Builders of packaging and assembly machines need a closed drive that picks a small part at one station and places it at the next. It is a lifting and swinging cam indexer. A geared motor turns a horizontal input shaft steadily, and an upright output shaft rises, swings, sinks, waits and returns the same way. The builder clamps an arm with a gripper on the output, and supplies motor, arm, coupling guard and torque limiter.

The unit runs through whole shifts beside open packs. It must not drip oil, and dust must stay out. The arm must stand firm at both stations without a brake. When wear brings play into the swing, a fitter must be able to remove it on the machine without new parts.

We expect to need 300 units a year.

| Need | Target or limit |
|---|---|
| Cycle | one out-and-back cycle per input turn, 30 to 60 a minute |
| Swing | 90°, within 0.5° |
| Lift | 30 mm, within 0.3 mm |
| Full stop at each station | at least 15° of input |
| Play at the output | swing: none at the stations; lift: at most 0.1 mm |
| Load at the output, inertia and weight included | 20 N m of swing, 200 N of lift |
| Input torque | at most 50 N m |
| Overall size, shaft ends included, output raised | 300 mm long, 205 mm deep, 375 mm high |
| Mass with oil | at most 40 kg |
| Motor's hub | 20 mm bore, 40 mm long, 6 mm key to DIN 6885 |
| Arm's clamp hub | 22 mm bore, 40 mm long, M6 end screw |
| Motor bracket | four M6 screws on 144 × 111 mm, on the input side |
| Machine frame | M8 screws, into the top or the underside |

---

## Fitting the cycle into one turn

Half a turn must hold a stop, a rise, a swing and a fall. I choose 20° of stop and 50° each for rise and fall. Without overlap, 60° remains for the swing. The modified sine law peaks at 1.76 times the mean speed, so the input would need 20 × 1.76 × 90/60 = 53 N m. That is over the limit before friction.

So the swing overlaps each lift move by 15° and gets 90°. The input then needs 20 × 1.76 = 35 N m plus friction. The arm has already risen about 25 mm when it starts to swing.

At 60 cycles a minute the swing lasts 0.25 s, and its peak acceleration is 5.53 × 1.571/0.25² = 139 rad/s². The 20 N m therefore drives 20/139 = 0.14 kg m². The lift peaks at 5.53 × 0.03/0.139² = 8.6 m/s².

## Layout: two motions on one shaft

| Choice | Taken | Alternative, and why it loses |
|---|---|---|
| Swing | globoidal cam driving followers on an upright turret | barrel cam, rack and pinion: the teeth need running play, which reaches the arm at the stations |
| Axis distance | 110 mm | 130 mm: axis and cam radius each add 20 mm to the 270 mm box, which makes 310 mm |
| Lift | face groove and lever, 70 to 180 mm | groove moving the shaft directly: at a 31° pressure angle its mean radius is 60.5/tan 31° = 101 mm, and the cam is about 250 mm across; with walls, sleeve and shaft the unit passes 375 mm |
| Turning a shaft that slides | preloaded ball spline inside the turret | sliding key: 0.02 mm of play at 10 mm radius is 0.11° at the arm |

Both cams sit on one shaft, so their timing can't drift. Their tracks drive both ways, so neither relies on a return spring.

## Holding the arm still

Four followers stand 45° apart on the turret. At each station two of them straddle a straight length of the cam's rib. The lift groove keeps its radius there too, so the arm can't turn the camshaft and needs no brake. The rib narrows toward the turret, so moving the camshaft that way wedges it between the rollers.

The camshaft's bearings therefore sit in cartridges whose bores are 1 mm off centre. Turning both by under 1° moves the shaft about 0.013 mm and takes up the 0.01 mm of running play. An M8 screw and a brass rod lock each cartridge.

A roller's middle is 36.5 mm from the turret's axis, so it takes 20/0.0365 = 548 N. At mid-swing it meets the cam 76 mm from the cam's axis, and the pressure angle is atan(36.5 × 1.76/76) = 40°. The flank force is 548/cos 40° = 715 N. Over 8.5 mm of contact, with the flank taken as flat, that gives 0.418 × √(84 × 210,000/8) = 620 MPa. The flanks must be hard, so both cams are nitrided.

The spool occupies the space below the turret, so the turret hangs from two 40° angular contact bearings above. Back to back, they act 13 + 42.5 × tan 40° = 49 mm apart.

## Lifting a shaft that turns

The groove moves the lever's roller 11.7 mm, and the tip rises 11.7 × 180/70 = 30 mm. The tip roller runs in a round spool on the shaft's foot, which lets the shaft turn and takes up 2.5 mm of sideways arc.

The cam roller carries 200 × 180/70 = 514 N across the lever, or about 600 N on a flank inclined at 31°. Bending at its stud hole is 200 N × 110 mm = 22 N m. With the set-screw hole deducted, the section modulus is 650 mm³ and the stress is 34 MPa.

The output shaft is weakest at the 17 mm neck where its ball grooves run out: 16 × 20,000/(π × 17³) = 21 MPa in torsion. At the input, 50 N m on the 16.5 mm left under the keyway gives 57 MPa.

## Keeping 1.1 litres of oil inside

Oil stands up to the input axis and wets cams, followers and spline. The turret bearings lie above it, so they are sealed and greased for life. A gasket, O-rings, copper rings and two lip seals close the box; a breather vents it. The guide bush has its own grease, held between rod seal and wiper.

## Making 300 a year

| Pieces | Material | Process, and what it asks of the shape |
|---|---|---|
| Housing, side cover | cast iron | sand cast, stress relieved, machined, painted; the housing's core needs 1.5° draft and R3 fillets |
| Swing cam, lift cam | nitriding steel 31CrMoV9 | turned, stress relieved, milled, nitrided, polished; the swing cam's R3 track floors suit a ball cutter |
| Input shaft, turret | alloy steel 42CrMo4 | turned from tempered bar, milled, ground; relief behind the threads |
| Lift lever | alloy steel 42CrMo4 | milled from flat bar; three parallel bores reamed in one set-up |
| Output shaft, pivot shaft | bearing steel 100Cr6 | turned, hardened, ground; the ball grooves are open at both ends |
| Spool | case-hardening steel 16MnCr5 | turned, case-hardened, ground |
| Cartridges, rings, sleeve, bearing spacer | steel C45 | turned; fits that must agree are cut in one chucking |
| Bottom cover | steel C45 | milled from flat bar |
| Bush, thrust washers | phosphor bronze | turned |
| Lock rods, ring pads | brass C360 | sawn from rod |
| Gasket; nameplate | card (oil-proof fibre sheet); aluminium 5052-H32 | laser cut |

Bearings, spline nut, followers, seals, shims, lock nuts, keys, plugs and screws are bought.

## Getting everything into the box

1. Fit pivot shaft, dowels and rear cartridge to the housing. Insert the camshaft, rear bearing and blind ring.
2. Push the turret bearings in from above. Bring the turret in through the open side, raise it into them, and add spacer and nut.
3. Lower the output shaft through the spline into the spool. Screw it from below and close the bottom cover.
4. Shim the upper bearing and fit the sleeve with its bush and seals.
5. Add lever, gasket and cover, then the front bearing and seal ring.
6. Set bearing preload and swing play, lock everything, fit the plugs and fill with oil.

## Check against the brief

| Target | Verdict |
|---|---|
| Cycle | one per turn: met by the cam layout; running at 60 a minute to be tested |
| Swing 90° ± 0.5°, lift 30 ± 0.3 mm | nominally exact; cut cams to be tested |
| Stop of 15° | met: 20° |
| No swing play at the stations | to be tested after setting |
| Lift play 0.1 mm | missed if the load reverses: the tracks give 0.02 × 180/70 + 0.02 = 0.07 mm, and needle clearance brings it to an estimated 0.17 mm. Before release, a spring must be added to press the lever's tip down harder than any reversed load lifts it, which leaves at most 0.02 + 0.10/3 = 0.05 mm at spool and tip roller. Its force, room and fatigue life have to be worked out, and it adds load to groove and input |
| 20 N m and 200 N | strength not shown yet: the bending and torsion stresses above reach 57 MPa, but leave out notches and the arm's bending of the output shaft. Fatigue strength with both has to be worked out before release; life of tracks, followers and bearings to be tested |
| Input 50 N m | 35 N m before friction; to be tested |
| Size | met: 272 × 184 × 337 mm, against 300 × 205 × 375 mm |
| Mass 40 kg | met: 33.7 kg, under 35 kg even if the oil is added |
| Motor's hub | met: 20 h6 × 46 mm, keyway 6 mm wide and 40 mm long |
| Arm's hub | met: 22 h6, 51 mm free when lowered, M6 thread |
| Bracket and frame | met: four M6 on 144 × 111 mm; six M8 each in top and underside |
| Swing play reset on site | missed for play in the spline, which needs new parts. Before release, the buyer must be asked whether a spare set of turret, nut and shaft will do, or whether a resettable spline is worth a new turret design. Met for play at the cam: frame and motor bracket could cover the cartridges and their lock screws, so the mounting drawing, still to be made, must demand openings to them, with screwed-on lids beside the coupling |
| No drips, no dust | to be tested |

The model still lacks both the spring for the lever's tip and a spline whose play can be reset.

I accept these weak spots, but not the lift play that the first one brings:

- A hanging load falls at up to 8.6 m/s², close to gravity's 9.81. Seal friction or a pressing task can therefore reverse the lift load. Wear in the lift groove can't be adjusted out.
- Where only one follower is in mesh during a swing, 0.01 mm at 36.5 mm radius gives 0.02° of play.
- The cam flanks are milled and polished, not ground after nitriding. Their accuracy is unproven, and the swing cam takes hours to mill.
- The 16 × 10 mm followers have an assumed size and may need a special order. A supplier must confirm it before release; otherwise turret, lever, spool and cam tracks have to change.
- Each turret is ground to its own spline nut, and each cover is dowelled to its own housing. Neither pair interchanges.
- The lift roller pushes 19 mm off the shaft's axis. The arm's overhang adds to this: each 10 N m puts 10/0.115 = 87 N on the guide bush.

design.py (build123d, millimetres) builds the pieces and their assembly, and ends with product, the parts list, where each made piece names the folder of its shop programs. Its other words: bodies: what moves as one, the first standing still; joins: how the copies of a body hold; joints: a tree, each at 0 in the pose drawn; flexible: thin and springy; couples: gears, screws, belts and cables; followers: pushed along until they touch; order: each copy with the way it comes from, and how far; show: about six seconds of the product at work; stands: false if it is held, hung or bolted down; mounted: what a wall, door or bench holds; pushed: stays until it is moved on; carries: the load of its use; yearly: how many are made in a year; spec: the ratings, loads, sizes and flows of such a product; fills: oil, gas, sand, potting or vacuum in a vessel, not drawn; tolerances: datums, sizes and fits that matter, by piece. Part 1 of 2:

FILE: design.py
"""Lifting and swinging cam indexer: each turn of the input lifts, swings and lowers the output shaft, out and back."""
import math

from build123d import *


# Interference of pins and bearings, play of spigots, grip of seal lips
PRESS, SLIP, LIP_GRIP = 0.02, 0.02, 0.5
BREAK = 0.3  # on the cut edges of box and sleeve that a hand meets

# Box: x along it, y from the cover's face to the back, z up
LENGTH, DEPTH, HEIGHT, EDGE, LEAD_IN = 270, 122, 200, 1.5, 0.5
RECESS_X0, RECESS_X1, RECESS, RECESS_R = 148, 228, 5, 3
IN_X, IN_Z, OUT_X, OUT_Y = 170, 100, 60, 66
CENTRES = IN_X - OUT_X
COVER_T, GASKET_T = 15, 0.46
JOINT_Y = COVER_T + GASKET_T
MOUNT_HOLES = [(8, 23), (8, 111), (126, 28), (126, 111), (238, 28), (238, 111)]  # M8; the same six underneath
MOUNT_THREAD = (8, 6.8, 12, 14.5)  # thread, tap drill, thread depth, drill depth

# Side cover
POCKET_TOP, POCKET_DEPTH, POCKET_R, POCKET_FILLET = 22, 5, 8, 3
POCKET_SCREW = (215, 11)
FACE_SCREWS = [(21, 189), (138, 189), (215, 189), (260, 189), (260, 100), (260, 11), (138, 11), (9, 27), (9, 100)]
M6_CLEAR, M6_SINK, M6_SINK_DEPTH = 6.6, 11, 6.5
COVER_THREAD = (6, 5, 18, 20)
DOWELS, DOWEL_D = [(9, 77), (254, 27)], 10
DOWEL_L, DOWEL_DEPTH, DOWEL_OVER = 30, 18, 0.01  # the m6 pins grip in H7 seats, reamed through cover and housing together; the cover's are eased to slip
BRACKET_HOLES = [(x, z) for x in (99, 243) for z in (28, 139)]  # M6, for the drive's bracket
BRACKET_THREAD = (6, 5, 9, 11)  # depths

# Oil room and its bosses
ROOM_X0, ROOM_X1, ROOM_Z0, ROOM_Z1, ROOM_Y = 18, 254, 20, 180, 111
CAM_ROOM_R, DOWEL_BOSS_R = 83.5, 8
WELL_X, WELL_Z, SILL_X0, SILL_X1, SILL_Z = 86, 26, 94, 110, 30  # the floor is low under the spool, and thick over the bottom cover's screws
ROOM_DRAFT, ROOM_R, CAST_FILLET = 1.5, 7, 3
TURRET_BOSS_X, TURRET_BOSS_Y, TURRET_BOSS_Z = 96, 30, 160
REAR_BOSS_D, REAR_RIB_W, REAR_BOSS_Y = 90, 24, DEPTH - COVER_T
PIVOT_BOSS_R, PIVOT_BOSS_Y, PIVOT_SPOT_D = 13, 94, 18
LEVER_ROOM_D, LEVER_ROOM_Y = 26, 47  # milled round the lever's boss, wherever the core has left the wall
DRAIN, SIGHT, VENT, PORT_D, PORT_PITCH = (IN_X, 29), (110, IN_Z), (225, 160), 16, 1.5  # the oil stands up to the input's axis

# Bottom cover over the spool's screw
HATCH_W, HATCH_H = 40, 15
HATCH_L, HATCH_R, HATCH_PLAY, ACCESS_D = 110, 8, 0.2, 22
HATCH_SCREWS = [(x, OUT_Y + dy) for x in (ROOM_X0 / 2, HATCH_L - ROOM_X0 / 2) for dy in (-12, 12)]
HATCH_RING, CORD, GLAND_W, GLAND_DEPTH = 26, 2, 2.6, 1.6  # O-ring bore, cord and groove
M5_CLEAR, M5_SINK = 5.5, 10
M5_THREAD, HATCH_SINK_DEPTH = (5, 4.2, 8.8, 10), 6.5

# Nameplate
PLATE_W, PLATE_H, PLATE_T, PLATE_Y, PLATE_Z = 74, 50, 0.61, 64, 108
RIVET_D, RIVET_L, RIVET_CLEAR, RIVET_DEPTH = 2, 5, 2.3, 6
RIVETS = [(u * (PLATE_W / 2 - 3.5), v * (PLATE_H / 2 - 3.5)) for u in (-1, 1) for v in (-1, 1)]

# Bearings
INPUT_BEARING = (25, 52, 16.25, 15, 13)  # taper roller 30205: bore, outside, width, cone width, cup width
TURRET_BEARING = (30, 55, 13)  # sealed angular contact 7006: bore, outside, width

# Eccentric cartridges and preload rings
CARTRIDGE_D, PROUD, ECCENTRIC = 75, 4, 1
COLLAR_D, COLLAR_T, CARTRIDGE_PLAY = 81, 3, 0.08
CARTRIDGE_L, CARTRIDGE_Z = PROUD + COVER_T + COLLAR_T, IN_Z - ECCENTRIC
CARTRIDGE_CIRCLE, CARTRIDGE_HOLES_AT, SPANNER_D, SPANNER_DEPTH = 67, 53, 4, 5
RING_D, RING_CIRCLE, RING_HOLES_AT = 58, 47, 86
RING_L, RING_THREAD_L, RING_BORE, THREAD_DEPTH, FINE_PITCH = 11, 7.5, 32, 8, 1.5
RELIEF_D, NOSE_ROOM_D, CUP_SEAT_Z, CARTRIDGE_LIP = 59, 56.4, 12, 2
NOSE_D = RELIEF_D - 2 * GLAND_DEPTH  # the thread's relief holds an O-ring, which seals on the ring's nose at any setting
CAGE_ROOM_D, CAGE_ROOM = 45, 2  # the nose bears on the cup alone, clear of a 30205's cage
SEAL_D, SEAL_W, SEAL_DEPTH = 40, 7, 7.3  # seat for a DIN 3760 shaft seal 25 x 40 x 7
# A set screw locks each ring through a brass pad; it stands beside the seam, not on it, since half a hole can't be tapped
RING_LOCK_R, RING_LOCK_AT, RING_LOCK_L, RING_LOCK_THREAD = 32, 114, 5, (4, 3.3, 6.5, 7.6)
PAD_D, PAD_HOLE_D, PAD_Z = 3, 3.1, 6
LOCK_Y, LOCK_THREAD, LOCK_SCREW_L, LOCK_ROD_D = 8, (8, 6.8, 15), 12, 6.35  # set screws in the top recess clamp the cartridges through brass rods
LOCK_ROD_Z = CARTRIDGE_Z + (CARTRIDGE_D - CARTRIDGE_PLAY) / 2
LOCK_ROD_L = HEIGHT - RECESS - LOCK_SCREW_L - LOCK_ROD_Z

# Input shaft; its end is a keyed shaft 20 h6 with a DIN 6885 keyway 6 x 3.5 and an M6 thread
INPUT_D, INPUT_END, INPUT_SHOULDER, KEY_ANGLE = 20, -51, -5, 225
KEYWAY_W, KEYWAY_DEPTH, KEYWAY_L, END_THREAD = 6, 3.5, 40, (6, 5, 16, 20)
CUP_Y = RING_L - PROUD
CONE_Y = CUP_Y + INPUT_BEARING[2]
SHAFT_COLLAR_D, CAM_SEAT_D, INPUT_TAIL, TAIL_CENTRE_D, NUT_W = 42, 35, 115, 6, 11
SEAL_TRACK_D = 24.9  # h11; the cone passes over it without touching
CAM_KEY, CAM_KEY_Y, CAM_KEY_DEPTH, HUB_KEY_DEPTH = (10, 8, 45), 57, 5, 3.3  # DIN 6885 A 10 x 8 x 45

# The cycle, in degrees of the input from the middle of the pick dwell; the way back mirrors it
SWING, LIFT = 90, 30
RISE, TURN, FALL = (10, 60), (45, 135), (120, 170)

# Needle followers and cams
ROLLER_D, ROLLER_W, ROLLER_GAP, STUD_D, STUD_L = 16, 10, 0.5, 8, 12
TRACK_PLAY, RIB_PLAY, FLOOR_CLEAR, FLOOR_R = 0.02, 0.01, 2, 3  # all round, on graded rollers; the eccentric cartridges take up the rib's play and preload it
PULLER_D, PULLER_DEPTH = 4, 8  # thread in each stud's head, to draw it out by
FLANK_RADII, MESH_ANGLE = [31, 35, 37.5, 40, 45], 62  # from the turret's axis: mouth to floor of a track; where a follower is clear of the cam
GRUB_D, GRUB_L, GRUB_DRILL = 4, 6, 3.3
SWING_CAM_D, SWING_CAM_W, THROAT_R = 158, 36, 33
LIFT_CAM_D, LIFT_CAM_Y, CAM_EDGE = 138, 32, 1
LIFT_CAM_W = OUT_Y - SWING_CAM_W / 2 - LIFT_CAM_Y
TRACK_DEPTH = ROLLER_W - ROLLER_GAP + FLOOR_CLEAR
CAM_NUT_Y = OUT_Y + SWING_CAM_W / 2

# Turret
HEAD_D, HEAD_H, SEAT_R, NECK_D, QUILL_BORE, ROLLER_PITCH = 64, 20, 31, 44, 23, 45
ROLLER_ANGLES = [180 + k * ROLLER_PITCH for k in range(4)]
TURRET_AT = ROLLER_PITCH / 2 - ROLLER_ANGLES[-1]  # the last two followers straddle the rib in the pick dwell
TURRET_Z0, TURRET_Z1, STUD_HOLE = IN_Z - HEAD_H / 2, 211, 13
BEARING_Z, NUT_Z = 166, 199  # the nut stands above the box, where a hook spanner reaches it
BEARING_TOP = BEARING_Z + 2 * TURRET_BEARING[2]
INNER_ABUTMENT, OUTER_ABUTMENT, SPACER_BORE = 38, 49, 30.05

# Preloaded ball spline
SPLINE_D, SPLINE_NUT_D, SPLINE_NUT_L, SPLINE_NUT_Z, SPLINE_PRESS = 20, 32, 50, 94, 0.01  # each seat is ground to its own nut, so the press carries the torque without play; the key backs it up
BALL_D, BALL_CIRCLE, BALL_ROW_L, BALL_ROWS = 4, 21.2, 32, 2
SPLINE_END, RUN_OUT_D, RUN_OUT_END, RUN_OUT_R = 147, 17, 169, 2.5  # the grooves run out into a neck
SPLINE_KEY, SPLINE_KEY_DEPTH, SPLINE_HUB_DEPTH = (4, 4, 25), 2.5, 1.8  # DIN 6885 A 4 x 4 x 25
SPLINE_KEY_Z, CROSS_HOLE_D, CROSS_HOLE_Z = SPLINE_NUT_Z + SPLINE_NUT_L / 2, 6, 136  # the keyway ends in a cross hole, by which a pin spanner holds the turret
CLIP_T, CLIP_GROOVE_D, CLIP_GROOVE_W = 1.2, 33.7, 1.3  # DIN 472 32 x 1.2

# Lift lever and spool
PIVOT_X, PIVOT_Z, CAM_ARM, TIP_ARM = 240, 45, 70, 180
ROCK = round(math.degrees(math.asin(LIFT / TIP_ARM)), 1)
LEVER_Y, LEVER_T, LEVER_W, LEVER_BOSS_H = 19, 12, 22, 22
PIVOT_D, PIVOT_BODY_D, PIVOT_Y0, PIVOT_SHOULDER, PIVOT_SEAT_Y, PIVOT_Y1 = 12, 15.9, 6, 45, 96, 110
PIVOT_TIP_D, PIVOT_COVER_DEPTH, PIVOT_DEPTH = PIVOT_D - 0.04, 10.5, 16
NEEDLE_D, NEEDLE_L, WASHER_T, WASHER_BORE, END_PLAY = 16, 10, 3.8, 12.1, 0.1  # HK1210
SPOOL_D, SPOOL_H, SPOOL_ROOT_D, SPOOL_PLAY, FOOT_D, FOOT_L = 48, 26, 26, 0.02, 16, 11
SPOOL_Z0, SPOOL_Z1 = PIVOT_Z - SPOOL_H / 2, PIVOT_Z + SPOOL_H / 2
M8_CLEAR, M8_SINK, M8_SINK_DEPTH, FOOT_THREAD = 9, 14, 8.5, (8, 6.8, 17, 20)

# Output shaft and guide sleeve; the arm's clamp hub grips the 22 h6 end
OUTPUT_D, OUTPUT_TOP, OUTPUT_THREAD = 22, 307, (6, 5, 16, 20)
FLANGE_D, FLANGE_T, SLEEVE_D, SLEEVE_H, SLEEVE_MOUTH, SLEEVE_FILLET = 81, 11, 51, 55.5, 25, 1.2
SLEEVE_CIRCLE, SLEEVE_SCREWS, SLEEVE_SINK_DEPTH, SLEEVE_THREAD = 65, 6, 5.5, (5, 4.2, 12, 14)
SHIM = (45, 55, 0.5)  # DIN 988; the pack is chosen at assembly, so that the spigot clamps the bearings' outer rings
SPIGOT_L, SPIGOT_GLAND_Z = HEIGHT - BEARING_TOP - SHIM[2], -3
NUT_ROOM_D, ROD_SEAL_Z, ROD_SEAL_D, WIPER_D, WIPER_H, SLEEVE_LIP = 47, 12, 35, 30, 4, 3
BUSH_D, BUSH_L, BUSH_BORE, BUSH_LAND, BUSH_PRESS = 32, 29, 22.07, 10, 0.06  # h7 in H7; pressing in closes the bore to 22.03
WIPER_Z = SLEEVE_H - SLEEVE_LIP - WIPER_H
GREASE_Z, GREASE_WAY, GREASE_DEPTH = WIPER_Z - BUSH_L / 2, 3, 1  # grease stays in the bush, between rod seal and wiper
NIPPLE_Y, NIPPLE_SPOT_D, NIPPLE_THREAD = 24.5, 10, (6, 5, 7.5, 9.5)  # on the sleeve's back

FRONT, BACK = Rot(90, 0, 0), Rot(-90, 0, 0)  # a piece's z toward the cover, or toward the back
UP, DOWN, LEFT, RIGHT = Rot(0, 0, 0), Rot(180, 0, 0), Rot(0, -90, 0), Rot(0, 90, 0)
ON_BASE = (Align.CENTER, Align.CENTER, Align.MIN)


def polar(r, angle):
    return r * math.cos(math.radians(angle)), r * math.sin(math.radians(angle))


def section(*points):
    """Half section of a round piece, from (diameter, z) corners."""
    return Face(Wire.make_polygon([(d / 2, 0, z) for d, z in points]))


def point_length(d):
    return d / 2 / math.tan(math.radians(59))


def drilled(d, depth):
    """A blind hole along -z, with the drill's point."""
    return Solid.revolve(section((0, 0), (d, 0), (d, -depth), (0, -depth - point_length(d))), 360, Axis.Z)


def tapped(d, core, depth, drill_depth):
    return drilled(core, drill_depth) + Solid.make_cylinder(d / 2, depth, -Plane.XY)


def centre_hole(d):
    return Solid.revolve(section((0, 0), (d, 0), (0, -d / 2)), 360, Axis.Z)


def mouth(d):
    """The break round a hole's mouth."""
    return centre_hole(d + 2 * BREAK)


def modified_sine(angle, start, end):
    """Share of a move done at this input angle."""
    t = min(max((abs((angle + 180) % 360 - 180) - start) / (end - start), 0), 1)
    if 1 / 8 < t < 7 / 8:
        return (2 + math.pi * t - 2.25 * math.sin(math.pi * (1 + 4 * t) / 3)) / (4 + math.pi)
    return (4 * round(t) + math.pi * t - math.sin(4 * math.pi * t) / 4) / (4 + math.pi)


def swing_at(angle):
    return SWING * modified_sine(angle, *TURN)


def lift_at(angle):
    return LIFT * (modified_sine(angle, *RISE) - modified_sine(angle, *FALL))


def rock_at(angle):
    return math.degrees(math.asin(lift_at(angle) / TIP_ARM))


def on_cam(point, angle):
    """Where a point beside the cam lies on it, once the input has turned so far; the keyway is on +x."""
    return Vector(point).rotate(Axis.Z, -angle - KEY_ANGLE)


def lift_flank(angle, side, inset=0):
    """A point of the lift groove's outer (+1) or inner (-1) flank, or that far in from it."""
    def centre(a):
        x, y = polar(CAM_ARM, rock_at(a))
        return on_cam((PIVOT_X - IN_X - x, PIVOT_Z - IN_Z + y), a)
    outward = Vector(0, 0, 1).cross(centre(angle + 0.01) - centre(angle - 0.01)).normalized()
    return centre(angle) + outward * side * ((ROLLER_D + TRACK_PLAY) / 2 - inset)


def swing_section(roller, angle):
    """Section of one follower's track in the swing cam, square to its path."""
    def centre(r, a=angle):
        x, y = polar(r, TURRET_AT + roller + swing_at(a))
        return on_cam((x - CENTRES, 0, -y), a)

    def normal(r):
        return (centre(r + 1) - centre(r)).cross(centre(r, angle + 0.01) - centre(r, angle - 0.01)).normalized()
    across, half = normal(SEAT_R + ROLLER_GAP + ROLLER_W / 2), (ROLLER_D + RIB_PLAY) / 2
    track = Face(Wire.make_polygon([centre(r) + across * side * half / across.dot(normal(r)) for side in (1, -1) for r in FLANK_RADII[::side]]))
    return track.fillet_2d(FLOOR_R, track.vertices().sort_by_distance(centre(CENTRES))[:2])


def box_outline():
    with BuildSketch() as outline:
        Rectangle(LENGTH, HEIGHT, align=Align.MIN)
        chamfer(outline.vertices(), EDGE)
        with Locations(*[((RECESS_X0 + RECESS_X1) / 2, z) for z in (0, HEIGHT)]):
            RectangleRounded(RECESS_X1 - RECESS_X0, 2 * RECESS, RECESS_R, mode=Mode.SUBTRACT)
    return outline.sketch


def recess_lips(box):
    """The four edges across the box where the pads end."""
    return box.edges().filter_by(Axis.Y).filter_by(lambda e: round(e.center().X) in (RECESS_X0, RECESS_X1) and round(e.center().Z) in (0, HEIGHT))


def room_outline():
    with BuildSketch() as outline:
        boss_x, boss_z = DOWELS[1][0] - DOWEL_BOSS_R, DOWELS[1][1] + DOWEL_BOSS_R
        Polygon((ROOM_X0, WELL_Z), (WELL_X, WELL_Z), (SILL_X0, SILL_Z), (SILL_X1, SILL_Z), (SILL_X1 + SILL_Z - ROOM_Z0, ROOM_Z0), (boss_x - DOWEL_BOSS_R, ROOM_Z0),
                (ROOM_X1, boss_z + DOWEL_BOSS_R), (ROOM_X1, ROOM_Z1), (ROOM_X0, ROOM_Z1), align=None)
        with Locations((IN_X, IN_Z)):
            Circle(CAM_ROOM_R)
        fillet(outline.vertices(), ROOM_R)
    return outline.sketch


def at_depth(y):
    """The plane parallel to the cover at this y; its x and y are the product's x and z."""
    return Plane.XZ.offset(-y)


def oil_room(stock=0):
    """The cast hollow of the housing; stock is left on the rear boss's face."""
    with BuildPart() as room:
        with BuildSketch(at_depth(JOINT_Y)):
            add(room_outline())
        extrude(amount=JOINT_Y - ROOM_Y, taper=ROOM_DRAFT)
        with BuildSketch(at_depth(TURRET_BOSS_Y)):  # boss for the turret's bearings
            with Locations((0, TURRET_BOSS_Z)):
                RectangleRounded(TURRET_BOSS_X, HEIGHT - TURRET_BOSS_Z, ROOM_R, align=Align.MIN)
        extrude(amount=TURRET_BOSS_Y - DEPTH, taper=-ROOM_DRAFT, mode=Mode.SUBTRACT)
        with BuildSketch(at_depth(PIVOT_BOSS_Y)):  # boss for the lever's pivot
            with Locations((PIVOT_X - PIVOT_BOSS_R, PIVOT_Z + PIVOT_BOSS_R)):
                RectangleRounded(4 * PIVOT_BOSS_R, 4 * PIVOT_BOSS_R, PIVOT_BOSS_R, align=(Align.MIN, Align.MAX))
        extrude(amount=PIVOT_BOSS_Y - DEPTH, taper=-ROOM_DRAFT, mode=Mode.SUBTRACT)
        fillet(room.edges().filter_by(lambda e: e.center().Y > JOINT_Y + 1 and meets_square(room.part, e)), CAST_FILLET)
        with BuildSketch(at_depth(REAR_BOSS_Y - stock)):  # pad for the rear cartridge
            with Locations((IN_X, CARTRIDGE_Z)):
                Circle(REAR_BOSS_D / 2 - stock)
        extrude(amount=REAR_BOSS_Y - DEPTH, taper=-45, mode=Mode.SUBTRACT)
        with BuildSketch(at_depth(REAR_BOSS_Y + 1)):  # rib for its lock rod
            with Locations((IN_X, IN_Z)):
                Rectangle(REAR_RIB_W, HEIGHT - IN_Z, align=(Align.CENTER, Align.MIN))
        extrude(amount=REAR_BOSS_Y - DEPTH, taper=-45, mode=Mode.SUBTRACT)
    return room.part


def meets_square(part, edge):
    """True for an edge whose two faces don't blend."""
    a, b = [f.normal_at(edge @ 0.5) for f in part.faces() if any(edge.is_same(e) for e in f.edges())]
    return a.dot(b) < 0.9


def hatch_outline(play=0):
    with BuildSketch() as outline:
        with Locations((0, OUT_Y)):
            Rectangle(HATCH_L - play, HATCH_W - 2 * play, align=(Align.MIN, Align.CENTER))
        fillet(outline.vertices().group_by(Axis.X)[-1], HATCH_R)
    return outline.sketch


def make_housing():
    with BuildPart() as housing:
        with BuildSketch(at_depth(JOINT_Y)):
            add(box_outline())
        extrude(amount=JOINT_Y - DEPTH)
        chamfer(housing.edges().group_by(Axis.Y)[-1], EDGE)
        chamfer(recess_lips(housing), BREAK)
        add(oil_room(), mode=Mode.SUBTRACT)
        # joint face
        with Locations(*[Pos(x, JOINT_Y, z) * FRONT for x, z in FACE_SCREWS + [POCKET_SCREW]]):
            add(tapped(*COVER_THREAD), mode=Mode.SUBTRACT)
        with Locations(*[Pos(x, JOINT_Y, z) * FRONT for x, z in DOWELS]):
            add(drilled(DOWEL_D, DOWEL_DEPTH), mode=Mode.SUBTRACT)
        with Locations(Pos(PIVOT_X, LEVER_ROOM_Y, PIVOT_Z) * FRONT):
            Cylinder(LEVER_ROOM_D / 2, LEVER_ROOM_Y, align=ON_BASE, mode=Mode.SUBTRACT)
        with Locations(Pos(PIVOT_X, PIVOT_SEAT_Y, PIVOT_Z) * FRONT):
            Cylinder(PIVOT_SPOT_D / 2, 5, align=ON_BASE, mode=Mode.SUBTRACT)
            add(drilled(PIVOT_D, PIVOT_DEPTH), mode=Mode.SUBTRACT)
        # back: cartridge bore and the M16 x 1.5 oil ports
        with Locations(Pos(IN_X, REAR_BOSS_Y, CARTRIDGE_Z) * FRONT):
            CounterSinkHole(CARTRIDGE_D / 2, CARTRIDGE_D / 2 + LEAD_IN, COVER_T + 1, 90)
        with Locations(*[Pos(x, DEPTH, z) * BACK for x, z in (DRAIN, SIGHT, VENT)]):
            Hole(PORT_D / 2, COVER_T)
        # top: H6 seat and shoulder of two 7006 bearings, sleeve screws, lock screw
        with Locations((OUT_X, OUT_Y, HEIGHT)):
            CounterSinkHole(TURRET_BEARING[1] / 2, TURRET_BEARING[1] / 2 + LEAD_IN, HEIGHT - BEARING_Z, 90)
            Hole(OUTER_ABUTMENT / 2, HEIGHT - TURRET_BOSS_Z + 5)
            with PolarLocations(SLEEVE_CIRCLE / 2, SLEEVE_SCREWS):
                add(tapped(*SLEEVE_THREAD), mode=Mode.SUBTRACT)
        with Locations((IN_X, DEPTH - LOCK_Y, HEIGHT - RECESS)):
            add(tapped(*LOCK_THREAD, HEIGHT - RECESS - IN_Z) + mouth(LOCK_THREAD[0]), mode=Mode.SUBTRACT)
        with Locations(*[Pos(x, y, z) * way for x, y in MOUNT_HOLES for z, way in ((HEIGHT, UP), (0, DOWN))]):
            add(tapped(*MOUNT_THREAD) + mouth(MOUNT_THREAD[0]), mode=Mode.SUBTRACT)
        # underside: bed of the bottom cover
        extrude(hatch_outline(), HATCH_H, mode=Mode.SUBTRACT)
        with Locations((OUT_X, OUT_Y, HATCH_H)):
            Cylinder(ACCESS_D / 2, SILL_Z, align=ON_BASE, mode=Mode.SUBTRACT)
        with Locations(*[Pos(x, y, HATCH_H) * DOWN for x, y in HATCH_SCREWS]):
            add(tapped(*M5_THREAD), mode=Mode.SUBTRACT)
        with Locations(*[Pos(0, PLATE_Y + u, PLATE_Z + v) * LEFT for u, v in RIVETS]):
            add(drilled(RIVET_D, RIVET_DEPTH), mode=Mode.SUBTRACT)
    return housing.part


def pocket_outline():
    with BuildSketch() as outline:
        with Locations((RECESS_X0, -POCKET_TOP)):
            RectangleRounded(RECESS_X1 - RECESS_X0, 2 * POCKET_TOP, POCKET_R, align=Align.MIN)
    return outline.sketch


def make_side_cover():
    with BuildPart() as pocket:
        with BuildSketch(at_depth(POCKET_DEPTH)):
            add(pocket_outline())
        extrude(amount=2 * POCKET_DEPTH)
        fillet(pocket.edges().group_by(Axis.Y)[-1], POCKET_FILLET)
    with BuildPart() as cover:
        with BuildSketch(at_depth(0)):
            add(box_outline())
        extrude(amount=-COVER_T)
        chamfer(cover.edges().group_by(Axis.Y)[0], EDGE)
        chamfer(recess_lips(cover), BREAK)
        add(pocket.part, mode=Mode.SUBTRACT)
        chamfer(cover.edges(Select.NEW).group_by(Axis.Y)[0], BREAK)
        with Locations(*[Pos(x, 0, z) * FRONT for x, z in FACE_SCREWS], Pos(POCKET_SCREW[0], POCKET_DEPTH, POCKET_SCREW[1]) * FRONT):
            CounterBoreHole(M6_CLEAR / 2, M6_SINK / 2, M6_SINK_DEPTH)
            add(mouth(M6_SINK), mode=Mode.SUBTRACT)
        with Locations(*[Pos(x, 0, z) * FRONT for x, z in DOWELS]):
            CounterSinkHole((DOWEL_D + SLIP) / 2, M6_SINK / 2, counter_sink_angle=90)
        with Locations(*[Pos(x, 0, z) * FRONT for x, z in BRACKET_HOLES]):
            add(tapped(*BRACKET_THREAD) + mouth(BRACKET_THREAD[0]), mode=Mode.SUBTRACT)
        with Locations(Pos(IN_X, COVER_T, CARTRIDGE_Z) * BACK):
            CounterSinkHole(CARTRIDGE_D / 2, CARTRIDGE_D / 2 + LEAD_IN, counter_sink_angle=90)
        with Locations(Pos(PIVOT_X, COVER_T, PIVOT_Z) * BACK):
            CounterSinkHole(PIVOT_D / 2, PIVOT_D / 2 + LEAD_IN, PIVOT_COVER_DEPTH, 90)
        with Locations((IN_X, LOCK_Y, HEIGHT - RECESS)):
            add(tapped(*LOCK_THREAD, HEIGHT - RECESS - IN_Z) + mouth(LOCK_THREAD[0]), mode=Mode.SUBTRACT)
    return cover.part


def make_cover_gasket():
    with BuildPart() as gasket:
        with BuildSketch():
            add(box_outline())
            add(room_outline(), mode=Mode.SUBTRACT)
            with Locations(*FACE_SCREWS, POCKET_SCREW):
                Circle(M6_CLEAR / 2, mode=Mode.SUBTRACT)
            with Locations(*DOWELS):
                Circle(DOWEL_D / 2 + 0.2, mode=Mode.SUBTRACT)
        extrude(amount=GASKET_T)
    return gasket.part


def make_bottom_cover():
    with BuildPart() as hatch:
        extrude(hatch_outline(HATCH_PLAY), HATCH_H)
        chamfer(hatch.edges().group_by(Axis.X)[0].sort_by(Axis.Z)[0], EDGE)
        with Locations(*[Pos(x, y, 0) * DOWN for x, y in HATCH_SCREWS]):
            CounterBoreHole(M5_CLEAR / 2, M5_SINK / 2, HATCH_SINK_DEPTH)
        with BuildSketch(Plane.XY.offset(HATCH_H)):
            with Locations((OUT_X, OUT_Y)):
                Circle((HATCH_RING + CORD + GLAND_W) / 2)
                Circle((HATCH_RING + CORD - GLAND_W) / 2, mode=Mode.SUBTRACT)
        extrude(amount=-GLAND_DEPTH, mode=Mode.SUBTRACT)
    return hatch.part


def make_nameplate():
    with BuildPart() as plate:
        with BuildSketch():
            RectangleRounded(PLATE_W, PLATE_H, 1)
            with Locations(*RIVETS):
                Circle(RIVET_CLEAR / 2, mode=Mode.SUBTRACT)
        extrude(amount=PLATE_T)
    return plate.part


def make_cartridge():
    """The bore is the z axis, the outer face z = 0; the outside lies off centre, so turning it preloads the followers."""
    d, seat, gland = CARTRIDGE_D - CARTRIDGE_PLAY, COLLAR_T - CARTRIDGE_L, CARTRIDGE_D - 2 * GLAND_DEPTH
    with BuildPart() as cartridge:
        outside = section((0, 0), (d - 2, 0), (d, -1), (d, seat + GLAND_W), (gland, seat + GLAND_W), (gland, seat), (COLLAR_D, seat), (COLLAR_D, -CARTRIDGE_L), (0, -CARTRIDGE_L))
        revolve(outside.moved(Pos(0, -ECCENTRIC)), Axis((0, -ECCENTRIC, 0), (0, 0, 1)))
        with Locations((0, 0, -CARTRIDGE_L - CARTRIDGE_LIP)):
            Cylinder(RING_D / 2, CARTRIDGE_LIP, align=ON_BASE)
        # M58 x 1.5 with its relief, room for the ring's nose, then the H7 seat of a 30205 cup
        revolve(section((0, 0), (RING_D + 0.6, 0), (RING_D, -0.3), (RING_D, -THREAD_DEPTH), (RELIEF_D, -THREAD_DEPTH), (RELIEF_D, -THREAD_DEPTH - GLAND_W), (NOSE_ROOM_D, -THREAD_DEPTH - GLAND_W),
                        (NOSE_ROOM_D, -CUP_SEAT_Z), (INPUT_BEARING[1], -CUP_SEAT_Z), (INPUT_BEARING[1], -CARTRIDGE_L - CARTRIDGE_LIP), (0, -CARTRIDGE_L - CARTRIDGE_LIP)), Axis.Z, mode=Mode.SUBTRACT)
        with Locations((0, -ECCENTRIC)):
            with PolarLocations(CARTRIDGE_CIRCLE / 2, 4, CARTRIDGE_HOLES_AT):
                add(drilled(SPANNER_D, SPANNER_DEPTH), mode=Mode.SUBTRACT)
        with Locations(polar(RING_LOCK_R, RING_LOCK_AT)):
            add(tapped(*RING_LOCK_THREAD), mode=Mode.SUBTRACT)
        with Locations(Rot(0, 0, RING_LOCK_AT) * Pos(0, 0, -PAD_Z) * RIGHT):
            Cylinder(PAD_HOLE_D / 2, COLLAR_D, align=ON_BASE, mode=Mode.SUBTRACT)
    return cartridge.part


def make_ring_pad():
    """It stands on the ring's thread; the set screw's cone wedges its mitred back."""
    with BuildPart() as pad:
        Cylinder(PAD_D / 2, 2 * PAD_D, align=ON_BASE)
        split(bisect_by=Plane((0, 0, RING_LOCK_R - RING_D / 2), z_dir=(-1, 0, 1)), keep=Keep.BOTTOM)
    return pad.part


def make_blind_ring():
    start = (RING_D - NOSE_D) / 2 - RING_THREAD_L
    with BuildPart() as ring:
        revolve(section((0, 0), (RING_D - 2 * LEAD_IN, 0), (RING_D, -LEAD_IN), (RING_D, start), (NOSE_D, -RING_THREAD_L), (NOSE_D, LEAD_IN - RING_L), (NOSE_D - LEAD_IN, -RING_L),
                        (CAGE_ROOM_D, -RING_L), (CAGE_ROOM_D, CAGE_ROOM - RING_L), (0, CAGE_ROOM - RING_L)), Axis.Z)
        with PolarLocations(RING_CIRCLE / 2, 4, RING_HOLES_AT):
            add(drilled(SPANNER_D, SPANNER_DEPTH), mode=Mode.SUBTRACT)
    return ring.part


def make_seal_ring():
    with BuildPart() as ring:
        add(make_blind_ring())
        revolve(section((0, 0), (SEAL_D + 0.6, 0), (SEAL_D, -0.8), (SEAL_D, -SEAL_DEPTH), (RING_BORE, -SEAL_DEPTH), (RING_BORE, -RING_L), (0, -RING_L)), Axis.Z, mode=Mode.SUBTRACT)
    return ring.part


def make_lock_rod():
    with BuildPart() as rod:
        Cylinder(LOCK_ROD_D / 2, LOCK_ROD_L, align=ON_BASE)
    return rod.part


def make_input_shaft():
    """Its z is the product's y; both keyways lie on +x."""
    journal, rear, relief = INPUT_BEARING[0] + PRESS, DEPTH - CONE_Y, CAM_SEAT_D - 2.4
    with BuildPart() as shaft:
        revolve(section((0, INPUT_END), (INPUT_D - 2, INPUT_END), (INPUT_D, INPUT_END + 1), (INPUT_D, INPUT_SHOULDER), (SEAL_TRACK_D - 2, INPUT_SHOULDER), (SEAL_TRACK_D, INPUT_SHOULDER + 1),
                        (SEAL_TRACK_D, CUP_Y), (journal, CUP_Y), (journal, CONE_Y), (SHAFT_COLLAR_D, CONE_Y), (SHAFT_COLLAR_D, LIFT_CAM_Y), (CAM_SEAT_D, LIFT_CAM_Y), (CAM_SEAT_D, CAM_NUT_Y - 3),
                        (relief, CAM_NUT_Y - 3), (relief, CAM_NUT_Y), (CAM_SEAT_D, CAM_NUT_Y), (CAM_SEAT_D, rear - 1), (CAM_SEAT_D - 2, rear),
                        (journal, rear), (journal, INPUT_TAIL - 1), (journal - 2, INPUT_TAIL), (0, INPUT_TAIL)), Axis.Z)
        with BuildSketch(Plane.YZ.offset(INPUT_D / 2)):
            with Locations((0, INPUT_END)):
                SlotOverall(2 * KEYWAY_L, KEYWAY_W, rotation=90)
        extrude(amount=-KEYWAY_DEPTH, mode=Mode.SUBTRACT)
        with BuildSketch(Plane.YZ.offset(CAM_SEAT_D / 2)):
            with Locations((0, CAM_KEY_Y)):
                SlotOverall(CAM_KEY[2], CAM_KEY[0], rotation=90)
        extrude(amount=-CAM_KEY_DEPTH, mode=Mode.SUBTRACT)
        with Locations(Pos(0, 0, INPUT_END) * DOWN):
            add(tapped(*END_THREAD) + centre_hole(END_THREAD[0] + 1), mode=Mode.SUBTRACT)
        with Locations((0, 0, INPUT_TAIL)):
            add(centre_hole(TAIL_CENTRE_D), mode=Mode.SUBTRACT)
    return shaft.part


def keyed_bore():
    with BuildSketch() as bore:
        Circle(CAM_SEAT_D / 2)
        Rectangle(CAM_SEAT_D / 2 + HUB_KEY_DEPTH, CAM_KEY[0], align=(Align.MIN, Align.CENTER))
    return bore.sketch


def make_swing_cam():  # globoidal
    """The half that swings the turret out is cut track by track; the half that brings it back is its mirror image."""
    dwells = Plane.XZ.rotated((0, 0, -KEY_ANGLE))
    with BuildPart() as cam:
        Cylinder(SWING_CAM_D / 2, SWING_CAM_W)
        Torus(CENTRES, THROAT_R, mode=Mode.SUBTRACT)
        split(bisect_by=dwells, keep=Keep.BOTTOM)
        for roller in ROLLER_ANGLES:
            angles = [2.5 * k for k in range(-2, 75) if abs(TURRET_AT + roller + swing_at(2.5 * k)) < MESH_ANGLE]
            loft([swing_section(roller, a) for a in angles], mode=Mode.SUBTRACT)
        mirror(about=dwells)
        extrude(keyed_bore(), SWING_CAM_W, both=True, mode=Mode.SUBTRACT)
    return cam.part


def make_lift_cam():  # face groove
    with BuildPart() as cam:
        Cylinder(LIFT_CAM_D / 2, LIFT_CAM_W, align=(Align.CENTER, Align.CENTER, Align.MAX))
        chamfer(cam.edges().filter_by(GeomType.CIRCLE), CAM_EDGE)
        with BuildSketch():
            for side, mode in ((1, Mode.ADD), (-1, Mode.SUBTRACT)):
                with BuildLine():
                    Spline([lift_flank(a, side) for a in range(0, 360, 2)], periodic=True)
                make_face(mode=mode)
        extrude(amount=TRACK_DEPTH, dir=(0, 0, -1), mode=Mode.SUBTRACT)
        extrude(keyed_bore(), -LIFT_CAM_W, mode=Mode.SUBTRACT)
    return cam.part


def make_turret():
    quill, relief, seat, floor = TURRET_BEARING[0], TURRET_BEARING[0] - 2.4, SPLINE_NUT_D - SPLINE_PRESS, SPLINE_NUT_Z + SPLINE_NUT_L
    with BuildPart() as turret:
        revolve(section((seat + 2 * LEAD_IN, TURRET_Z0), (HEAD_D, TURRET_Z0), (HEAD_D, TURRET_Z0 + HEAD_H), (NECK_D, TURRET_Z0 + HEAD_H), (NECK_D, BEARING_Z - 3), (INNER_ABUTMENT, BEARING_Z),
                        (quill, BEARING_Z), (quill, NUT_Z - 3), (relief, NUT_Z - 3), (relief, NUT_Z), (quill, NUT_Z), (quill, TURRET_Z1 - 1), (quill - 2, TURRET_Z1),
                        (QUILL_BORE, TURRET_Z1), (QUILL_BORE, floor), (seat, floor), (seat, TURRET_Z0 + LEAD_IN)), Axis.Z)
        with Locations((0, 0, SPLINE_NUT_Z - CLIP_GROOVE_W)):
            Cylinder(CLIP_GROOVE_D / 2, CLIP_GROOVE_W, align=ON_BASE, mode=Mode.SUBTRACT)
        with BuildSketch(Plane.XY.offset(TURRET_Z0)):
            Rectangle(SPLINE_NUT_D / 2 + SPLINE_HUB_DEPTH, SPLINE_KEY[0], align=(Align.MIN, Align.CENTER))
        extrude(amount=CROSS_HOLE_Z - TURRET_Z0, mode=Mode.SUBTRACT)
        with Locations(Pos(0, 0, CROSS_HOLE_Z) * RIGHT):
            Cylinder(CROSS_HOLE_D / 2, HEAD_D, mode=Mode.SUBTRACT)
        with Locations(*[Rot(0, 0, a) * Pos(SEAT_R, 0, IN_Z) * RIGHT for a in ROLLER_ANGLES]):
            Box(HEAD_H, HEAD_H, HEAD_H, align=ON_BASE, mode=Mode.SUBTRACT)
            Hole((STUD_D - PRESS) / 2, STUD_HOLE)
        with Locations(*[(*polar(SEAT_R - STUD_L / 2, a), TURRET_Z0) for a in ROLLER_ANGLES]):
            Cylinder(GRUB_D / 2, HEAD_H / 2, align=ON_BASE, mode=Mode.SUBTRACT)
    return turret.part


def make_bearing_spacer():
    return make_ring(SPACER_BORE, INNER_ABUTMENT, NUT_Z - BEARING_TOP)


def make_output_shaft():
    foot = SPOOL_Z1 - FOOT_L
    with BuildPart() as shaft:
        revolve(section((0, foot), (FOOT_D - 1, foot), (FOOT_D - SLIP, foot + 0.5), (FOOT_D - SLIP, SPOOL_Z1), (SPLINE_D, SPOOL_Z1), (SPLINE_D, RUN_OUT_END), (OUTPUT_D, RUN_OUT_END + 1),
                        (OUTPUT_D, OUTPUT_TOP - 1), (OUTPUT_D - 2, OUTPUT_TOP), (0, OUTPUT_TOP)), Axis.Z)
        with BuildSketch(Plane.XZ):  # neck
            with Locations((RUN_OUT_D / 2 + RUN_OUT_R, (SPLINE_END + RUN_OUT_END) / 2)):
                SlotOverall(RUN_OUT_END - SPLINE_END, 2 * RUN_OUT_R, rotation=90)
        revolve(axis=Axis.Z, mode=Mode.SUBTRACT)
        with BuildSketch(Plane.XY.offset(SPOOL_Z1)):  # ball grooves
            with PolarLocations(BALL_CIRCLE / 2, BALL_ROWS, 90):
                Circle(BALL_D / 2)
        extrude(amount=SPLINE_END + RUN_OUT_R - SPOOL_Z1, mode=Mode.SUBTRACT)
        for place, hole in ((Pos(0, 0, OUTPUT_TOP), OUTPUT_THREAD), (Pos(0, 0, foot) * DOWN, FOOT_THREAD)):
            add(place * (tapped(*hole) + centre_hole(hole[0] + 1)), mode=Mode.SUBTRACT)
    return shaft.part


def make_spool():
    with BuildPart() as spool:
        Cylinder(SPOOL_D / 2, SPOOL_H)
        Cylinder(SPOOL_D / 2, ROLLER_D + SPOOL_PLAY, mode=Mode.SUBTRACT)
        Cylinder(SPOOL_ROOT_D / 2, SPOOL_H)
        with Locations((0, 0, SPOOL_H / 2)):
            Hole(FOOT_D / 2, FOOT_L + 0.5)
        with Locations(Pos(0, 0, -SPOOL_H / 2) * DOWN):
            CounterBoreHole(M8_CLEAR / 2, M8_SINK / 2, M8_SINK_DEPTH)
    return spool.part


def make_lift_lever():
    """The pivot is the z axis; the followers stand on its +z side."""
    with BuildPart() as lever:
        with BuildSketch():
            with Locations((-TIP_ARM / 2, 0)):
                SlotCenterToCenter(TIP_ARM, LEVER_W)
        extrude(amount=LEVER_T)
        with Locations((0, 0), (-TIP_ARM, 0)):
            Cylinder(LEVER_W / 2, LEVER_BOSS_H, align=ON_BASE)
        Hole((NEEDLE_D - PRESS) / 2)
        with Locations((-CAM_ARM, 0), (-TIP_ARM, 0)):
            Hole((STUD_D - PRESS) / 2)
        with Locations(*[Pos(-arm, 0, seat - STUD_L / 2) * FRONT for arm, seat in ((CAM_ARM, LEVER_T), (TIP_ARM, LEVER_BOSS_H))]):
            Cylinder(GRUB_D / 2, LEVER_W, align=ON_BASE, mode=Mode.SUBTRACT)
    return lever.part


def make_pivot_shaft():
    with BuildPart() as shaft:
        revolve(section((0, PIVOT_Y0), (PIVOT_D - 1, PIVOT_Y0), (PIVOT_TIP_D, PIVOT_Y0 + 0.5), (PIVOT_TIP_D, JOINT_Y), (PIVOT_D, JOINT_Y), (PIVOT_D, PIVOT_SHOULDER),
                        (PIVOT_BODY_D, PIVOT_SHOULDER), (PIVOT_BODY_D, PIVOT_SEAT_Y), (PIVOT_D + PRESS, PIVOT_SEAT_Y), (PIVOT_D + PRESS, PIVOT_Y1 - 0.5), (PIVOT_D - 1, PIVOT_Y1), (0, PIVOT_Y1)), Axis.Z)
    return shaft.part


def make_thrust_washer():
    with BuildPart() as washer:
        Cylinder(LEVER_W / 2, WASHER_T, align=ON_BASE)
        Hole(WASHER_BORE / 2)
    return washer.part


def sleeve_bore():
    """(diameter, z) corners, from below: room for the turret's nut, seats of rod seal and bush, the wiper's groove"""
    return [(NUT_ROOM_D, -SPIGOT_L), (NUT_ROOM_D, ROD_SEAL_Z - 5), (NUT_ROOM_D - 6, ROD_SEAL_Z), (ROD_SEAL_D + 0.6, ROD_SEAL_Z), (ROD_SEAL_D, ROD_SEAL_Z + 0.8), (ROD_SEAL_D, ROD_SEAL_Z + SEAL_DEPTH),
            (BUSH_D, ROD_SEAL_Z + SEAL_DEPTH), (BUSH_D, WIPER_Z), (WIPER_D, WIPER_Z), (WIPER_D, WIPER_Z + WIPER_H)]


def make_guide_sleeve():
    spigot = TURRET_BEARING[1] - SLIP
    with BuildPart() as sleeve:
        revolve(section((spigot - 1, -SPIGOT_L), (spigot, 0.5 - SPIGOT_L), (spigot, 0), (FLANGE_D - 2 * BREAK, 0), (FLANGE_D, BREAK), (FLANGE_D, FLANGE_T - 1), (FLANGE_D - 2, FLANGE_T), (SLEEVE_D, FLANGE_T),
                        (SLEEVE_D, SLEEVE_H - 0.5), (SLEEVE_D - 1, SLEEVE_H), (SLEEVE_MOUTH, SLEEVE_H), (SLEEVE_MOUTH, WIPER_Z + WIPER_H), *sleeve_bore()[::-1]), Axis.Z)
        with Locations((0, 0, SPIGOT_GLAND_Z - GLAND_W / 2)):  # O-ring groove
            add(make_ring(TURRET_BEARING[1] - 2 * GLAND_DEPTH, FLANGE_D, GLAND_W), mode=Mode.SUBTRACT)
        fillet(sleeve.edges().filter_by(GeomType.CIRCLE).filter_by_position(Axis.Z, FLANGE_T, FLANGE_T).sort_by(SortBy.RADIUS)[0], SLEEVE_FILLET)
        with Locations((0, 0, SLEEVE_H)):
            add(mouth(SLEEVE_MOUTH), mode=Mode.SUBTRACT)
        with Locations((0, 0, FLANGE_T)):
            with PolarLocations(SLEEVE_CIRCLE / 2, SLEEVE_SCREWS):
                CounterBoreHole(M5_CLEAR / 2, M5_SINK / 2, SLEEVE_SINK_DEPTH, FLANGE_T + 1)
                add(mouth(M5_SINK), mode=Mode.SUBTRACT)
        with Locations(Pos(0, NIPPLE_Y, GREASE_Z) * BACK):
            Cylinder(NIPPLE_SPOT_D / 2, 5, align=ON_BASE, mode=Mode.SUBTRACT)
            add(tapped(*NIPPLE_THREAD), mode=Mode.SUBTRACT)
    return sleeve.part


def make_guide_bush():
    bore, d = BUSH_BORE, BUSH_D + BUSH_PRESS
    with BuildPart() as bush:
        revolve(section((bore, LEAD_IN), (bore + 2 * LEAD_IN, 0), (d, 0), (d, BUSH_L - 1), (d - 0.6, BUSH_L), (bore, BUSH_L)), Axis.Z)
        with Locations((0, 0, BUSH_L / 2)):  # grease pocket between the two lands, fed from a groove round the outside
            Cylinder(bore / 2 + GREASE_DEPTH, BUSH_L - 2 * BUSH_LAND, mode=Mode.SUBTRACT)
        with Locations((0, 0, (BUSH_L - NIPPLE_THREAD[1]) / 2)):
            add(make_ring(d - 2 * GREASE_DEPTH, SLEEVE_D, NIPPLE_THREAD[1]), mode=Mode.SUBTRACT)
        with Locations(Pos(0, 0, BUSH_L / 2) * BACK):
            Cylinder(GREASE_WAY / 2, d, align=ON_BASE, mode=Mode.SUBTRACT)
    return bush.part


# Bought parts
def make_screw(d, length, head, key):
    """ISO 4762"""
    with BuildPart() as screw:
        revolve(section((0, -length), (d - 1.2, -length), (d, 0.6 - length), (d, 0), (head, 0), (head, 0.9 * d), (head - 0.2 * d, d), (0, d)), Axis.Z)
        with BuildSketch(Plane.XY.offset(d)):
            RegularPolygon(key / 2, 6, major_radius=False)
        extrude(amount=-0.55 * d, mode=Mode.SUBTRACT)
    return screw.part


def make_set_screw(d, length, point=0.5):
    """ISO 4026, or ISO 4027 with a long point"""
    with BuildPart() as screw:
        revolve(section((0, -length), (d - 2 * point, -length), (d, point - length), (d, 0), (0, 0)), Axis.Z)
        with BuildSketch():
            RegularPolygon(d / 4, 6, major_radius=False)
        extrude(amount=-0.39 * length, mode=Mode.SUBTRACT)
    return screw.part


def make_pin(d, length, bore, bore_depth):
    with BuildPart() as pin:
        revolve(section((0, -length), (0.9 * d, -length), (d, 0.15 * d - length), (d, -0.05 * d), (0.9 * d, 0), (0, 0)), Axis.Z)
        Hole(bore / 2, bore_depth)
    return pin.part


def make_drive_rivet():
    with BuildPart() as rivet:
        with BuildSketch(Plane.XZ):
            with BuildLine():
                TangentArc((0, 1.2), (1.75, 0), tangent=(1, 0))
                Polyline((1.75, 0), (RIVET_D / 2, 0), (RIVET_D / 2, -RIVET_L), (0, -RIVET_L), (0, 1.2))
            make_face()
        revolve(axis=Axis.Z)
    return rivet.part


def raceway(bore, outside, z):
    """Diameter of a cup's raceway, z from its back."""
    return outside - 0.4 * (outside - bore) + 0.5 * z


def make_cup(bore, outside, width, cone_w, cup_w):
    with BuildPart() as cup:
        revolve(section((raceway(bore, outside, 0), 0), (outside - 1, 0), (outside, 0.5), (outside, cup_w), (raceway(bore, outside, cup_w), cup_w)), Axis.Z)
    return cup.part


def make_cone(bore, outside, width, cone_w, cup_w):  # inner ring, rollers and cage as one band
    front, rib = width - cone_w, bore + 0.2 * (outside - bore)
    with BuildPart() as cone:
        revolve(section((bore, front), (rib, front), (rib, 2), (raceway(bore, outside, 2) - 0.08, 2), (raceway(bore, outside, cup_w) - 0.08, cup_w), (rib + 8, cup_w + 1), (rib + 8, width),
                        (bore + 2, width), (bore, width - 1)), Axis.Z)
    return cone.part


def make_inner_ring(bore, outside, width):
    with BuildPart() as ring:
        add(make_ring(bore, INNER_ABUTMENT + 1, width))
        chamfer(ring.edges().filter_by(GeomType.CIRCLE).group_by(SortBy.RADIUS)[0], 0.5)
    return ring.part


def make_outer_ring(bore, outside, width):  # with its balls and both seals as one body
    lip, rim = INNER_ABUTMENT + 1.04, OUTER_ABUTMENT - 2
    with BuildPart() as ring:
        revolve(section((lip, 0.5), (rim, 0.5), (rim, 0), (outside - 1, 0), (outside, 0.5), (outside, width - 0.5), (outside - 1, width), (rim, width), (rim, width - 0.5), (lip, width - 0.5)), Axis.Z)
    return ring.part


def make_spline_nut():  # each row of loaded balls as one rib
    with BuildPart() as nut:
        Cylinder(SPLINE_NUT_D / 2, SPLINE_NUT_L)
        chamfer(nut.edges().filter_by(GeomType.CIRCLE), 0.5)
        Hole(SPLINE_D / 2 + 0.2)
        with PolarLocations(BALL_CIRCLE / 2, BALL_ROWS, 90):
            Cylinder(BALL_D / 2, BALL_ROW_L)
        with BuildSketch(Plane.YZ.offset(SPLINE_NUT_D / 2)):
            SlotOverall(SPLINE_KEY[2] + 1, SPLINE_KEY[0], rotation=90)
        extrude(amount=-SPLINE_KEY_DEPTH, mode=Mode.SUBTRACT)
    return nut.part


def make_lock_nut(d, outside):
    with BuildPart() as nut:
        revolve(section((d, 0), (outside - 6, 0), (outside, 1.5), (outside, 7), (outside - 5, 7), (outside - 5, NUT_W), (d, NUT_W)), Axis.Z)
        with PolarLocations(outside / 2, 4):
            Box(4, 5, 2 * NUT_W, mode=Mode.SUBTRACT)
    return nut.part


def make_circlip():
    with BuildPart() as clip:
        with BuildSketch():
            Circle(CLIP_GROOVE_D / 2)
            with Locations((0, -0.6)):
                Circle(CLIP_GROOVE_D / 2 - 2.6, mode=Mode.SUBTRACT)
            with Locations((0, 3.6 - CLIP_GROOVE_D / 2)):
                SlotOverall(15, 4)
                Rectangle(6.6, 10, mode=Mode.SUBTRACT)
                with GridLocations(11, 0, 2, 1):
                    Circle(1.25, mode=Mode.SUBTRACT)
        extrude(amount=CLIP_T)
    return clip.part

def make_follower_stud():  # with its needles as one body
    top = ROLLER_GAP + ROLLER_W
    with BuildPart() as stud:
        revolve(section((0, -STUD_L), (STUD_D - 1, -STUD_L), (STUD_D, 0.5 - STUD_L), (STUD_D, 0), (12, 0), (12, 0.45), (10, 0.45), (10, top - 1.45), (12, top - 1.45), (12, top), (0, top)), Axis.Z)
        with Locations((0, 0, top)):
            Hole(PULLER_D / 2, PULLER_DEPTH)
    return stud.part


def make_follower_roller():
    top = ROLLER_GAP + ROLLER_W
    with BuildPart() as roller:
        revolve(section((10.02, ROLLER_GAP), (ROLLER_D, ROLLER_GAP), (ROLLER_D, top), (12.2, top), (12.2, top - 1.5), (10.02, top - 1.5)), Axis.Z)
    return roller.part


def make_ring(bore, outside, length):
    with BuildPart() as ring:
        Cylinder(outside / 2, length, align=ON_BASE)
        Hole(bore / 2)
    return ring.part


def make_key(width, height, length):
    with BuildPart() as key:
        with BuildSketch():
            SlotOverall(length, width)
        extrude(amount=height)
    return key.part


def make_o_ring(bore):
    with BuildPart() as ring:
        Torus((bore + CORD) / 2, CORD / 2)
    return ring.part


def make_shaft_seal(d, outside):
    with BuildPart() as seal:
        revolve(section((d, 0.3), (d + 3, 0), (outside - 1, 0), (outside, 0.7), (outside, SEAL_W), (outside - 4, SEAL_W), (outside - 4, 2), (d + 5, 2), (d + 5, 6.5), (d + 3, 6.5), (d - LIP_GRIP, 5), (d + 2.5, 2), (d, 0.7)), Axis.Z)
    return seal.part


def make_wiper():
    d = OUTPUT_D
    with BuildPart() as wiper:
        revolve(section((d + 1, 0), (WIPER_D, 0), (WIPER_D, WIPER_H), (d + 2.8, WIPER_H), (d + 1.5, WIPER_H + SLEEVE_LIP), (d - LIP_GRIP, WIPER_H + SLEEVE_LIP), (d, WIPER_H + 2), (d + 1, WIPER_H)), Axis.Z)
    return wiper.part


def make_grease_nipple():
    """DIN 71412 A"""
    with BuildPart() as nipple:
        revolve(section((2.5, -5.5), (4.8, -5.5), (6, -4.9), (6, 3), (4.9, 4.4), (4.9, 5.8), (6.5, 6.8), (6.5, 7.9), (3.2, 10.5), (2, 10.5), (2, 10), (0, 10.5), (0, 3), (2.5, 3)), Axis.Z)
        with BuildSketch():
            RegularPolygon(3.5, 6, major_radius=False, rotation=30)
            Circle(1.25, mode=Mode.SUBTRACT)
        extrude(amount=3)
    return nipple.part


def make_drain_plug():
    with BuildPart() as plug:
        revolve(section((0, -12), (PORT_D - 2, -12), (PORT_D, -11), (PORT_D, 0), (21, 0), (21, 3), (0, 3)), Axis.Z)
        with BuildSketch(Plane.XY.offset(3)):
            RegularPolygon(4, 6, major_radius=False)
        extrude(amount=-7.5, mode=Mode.SUBTRACT)
    return plug.part


def make_hexagon_plug(head, window):  # sight glass or breather, with the glass or the porous disc as solid metal
    with BuildPart() as plug:
        with BuildSketch():
            RegularPolygon(11, 6, major_radius=False)
        extrude(amount=head)
        Cylinder(PORT_D / 2, 10, align=(Align.CENTER, Align.CENTER, Align.MAX))
        with Locations((0, 0, head), Pos(0, 0, -10) * DOWN):
            Hole(window / 2, 2)
    return plug.part


def follower_places():
    """The four on the turret, then the lever's cam roller and tip roller."""
    return [*[TURRET * Rot(0, 0, a) * Pos(SEAT_R, 0, IN_Z) * RIGHT for a in ROLLER_ANGLES], LEVER * Pos(-CAM_ARM, 0, LEVER_T), LEVER * Pos(-TIP_ARM, 0, LEVER_BOSS_H)]


TURRET = Pos(OUT_X, OUT_Y) * Rot(0, 0, TURRET_AT)
LEVER = Pos(PIVOT_X, LEVER_Y, PIVOT_Z) * BACK
INPUT = Pos(IN_X, 0, IN_Z) * BACK * Rot(0, 0, -KEY_ANGLE)
ENDS = [Pos(IN_X, -PROUD, IN_Z) * FRONT, Pos(IN_X, DEPTH + PROUD, IN_Z) * Rot(0, 0, 180) * FRONT]  # outer faces of the two cartridges
LOCKS = [(IN_X, LOCK_Y), (IN_X, DEPTH - LOCK_Y)]
PADS = [end * Rot(0, 0, RING_LOCK_AT) * Pos(RING_D / 2, 0, -PAD_Z) * RIGHT for end in ENDS]
SLEEVE = Pos(OUT_X, OUT_Y, HEIGHT)

if __name__ == "__main__":
    cartridge, lock_rod, washer, pad = make_cartridge(), make_lock_rod(), make_thrust_washer(), make_ring_pad()
    stud, roller, rivet, cartridge_ring = make_follower_stud(), make_follower_roller(), make_drive_rivet(), make_o_ring(CARTRIDGE_D - 2 * CORD)
    m6, m5, lock_screw, grub = make_screw(6, 20, 10, 5), make_screw(5, 16, 8.5, 4), make_set_screw(8, LOCK_SCREW_L), make_set_screw(GRUB_D, GRUB_L)
    dowel, ring_screw = make_pin(DOWEL_D + DOWEL_OVER, DOWEL_L, 6, 10), make_set_screw(RING_LOCK_THREAD[0], RING_LOCK_L, 1.6)
    relief_ring = make_o_ring(RELIEF_D - 2 * CORD)
    needles, copper_ring = make_ring(PIVOT_D + 0.02, NEEDLE_D, NEEDLE_L), make_ring(PORT_D + 0.2, 20, 1.5)
    input_cup, input_cone, outer_ring, inner_ring = make_cup(*INPUT_BEARING), make_cone(*INPUT_BEARING), make_outer_ring(*TURRET_BEARING), make_inner_ring(*TURRET_BEARING)
    input_bearings = [end * Pos(0, 0, -RING_L) * DOWN for end in ENDS]
    turret_bearings = [Pos(OUT_X, OUT_Y, BEARING_Z), Pos(OUT_X, OUT_Y, BEARING_TOP) * DOWN]  # back to back
    drain, sight, vent = ports = [Pos(x, DEPTH + 1.5, z) * BACK for x, z in (DRAIN, SIGHT, VENT)]
    assembly = Compound(children=[
        Location() * make_housing(),  # Housing-1
        Location() * make_side_cover(),  # Side cover-1
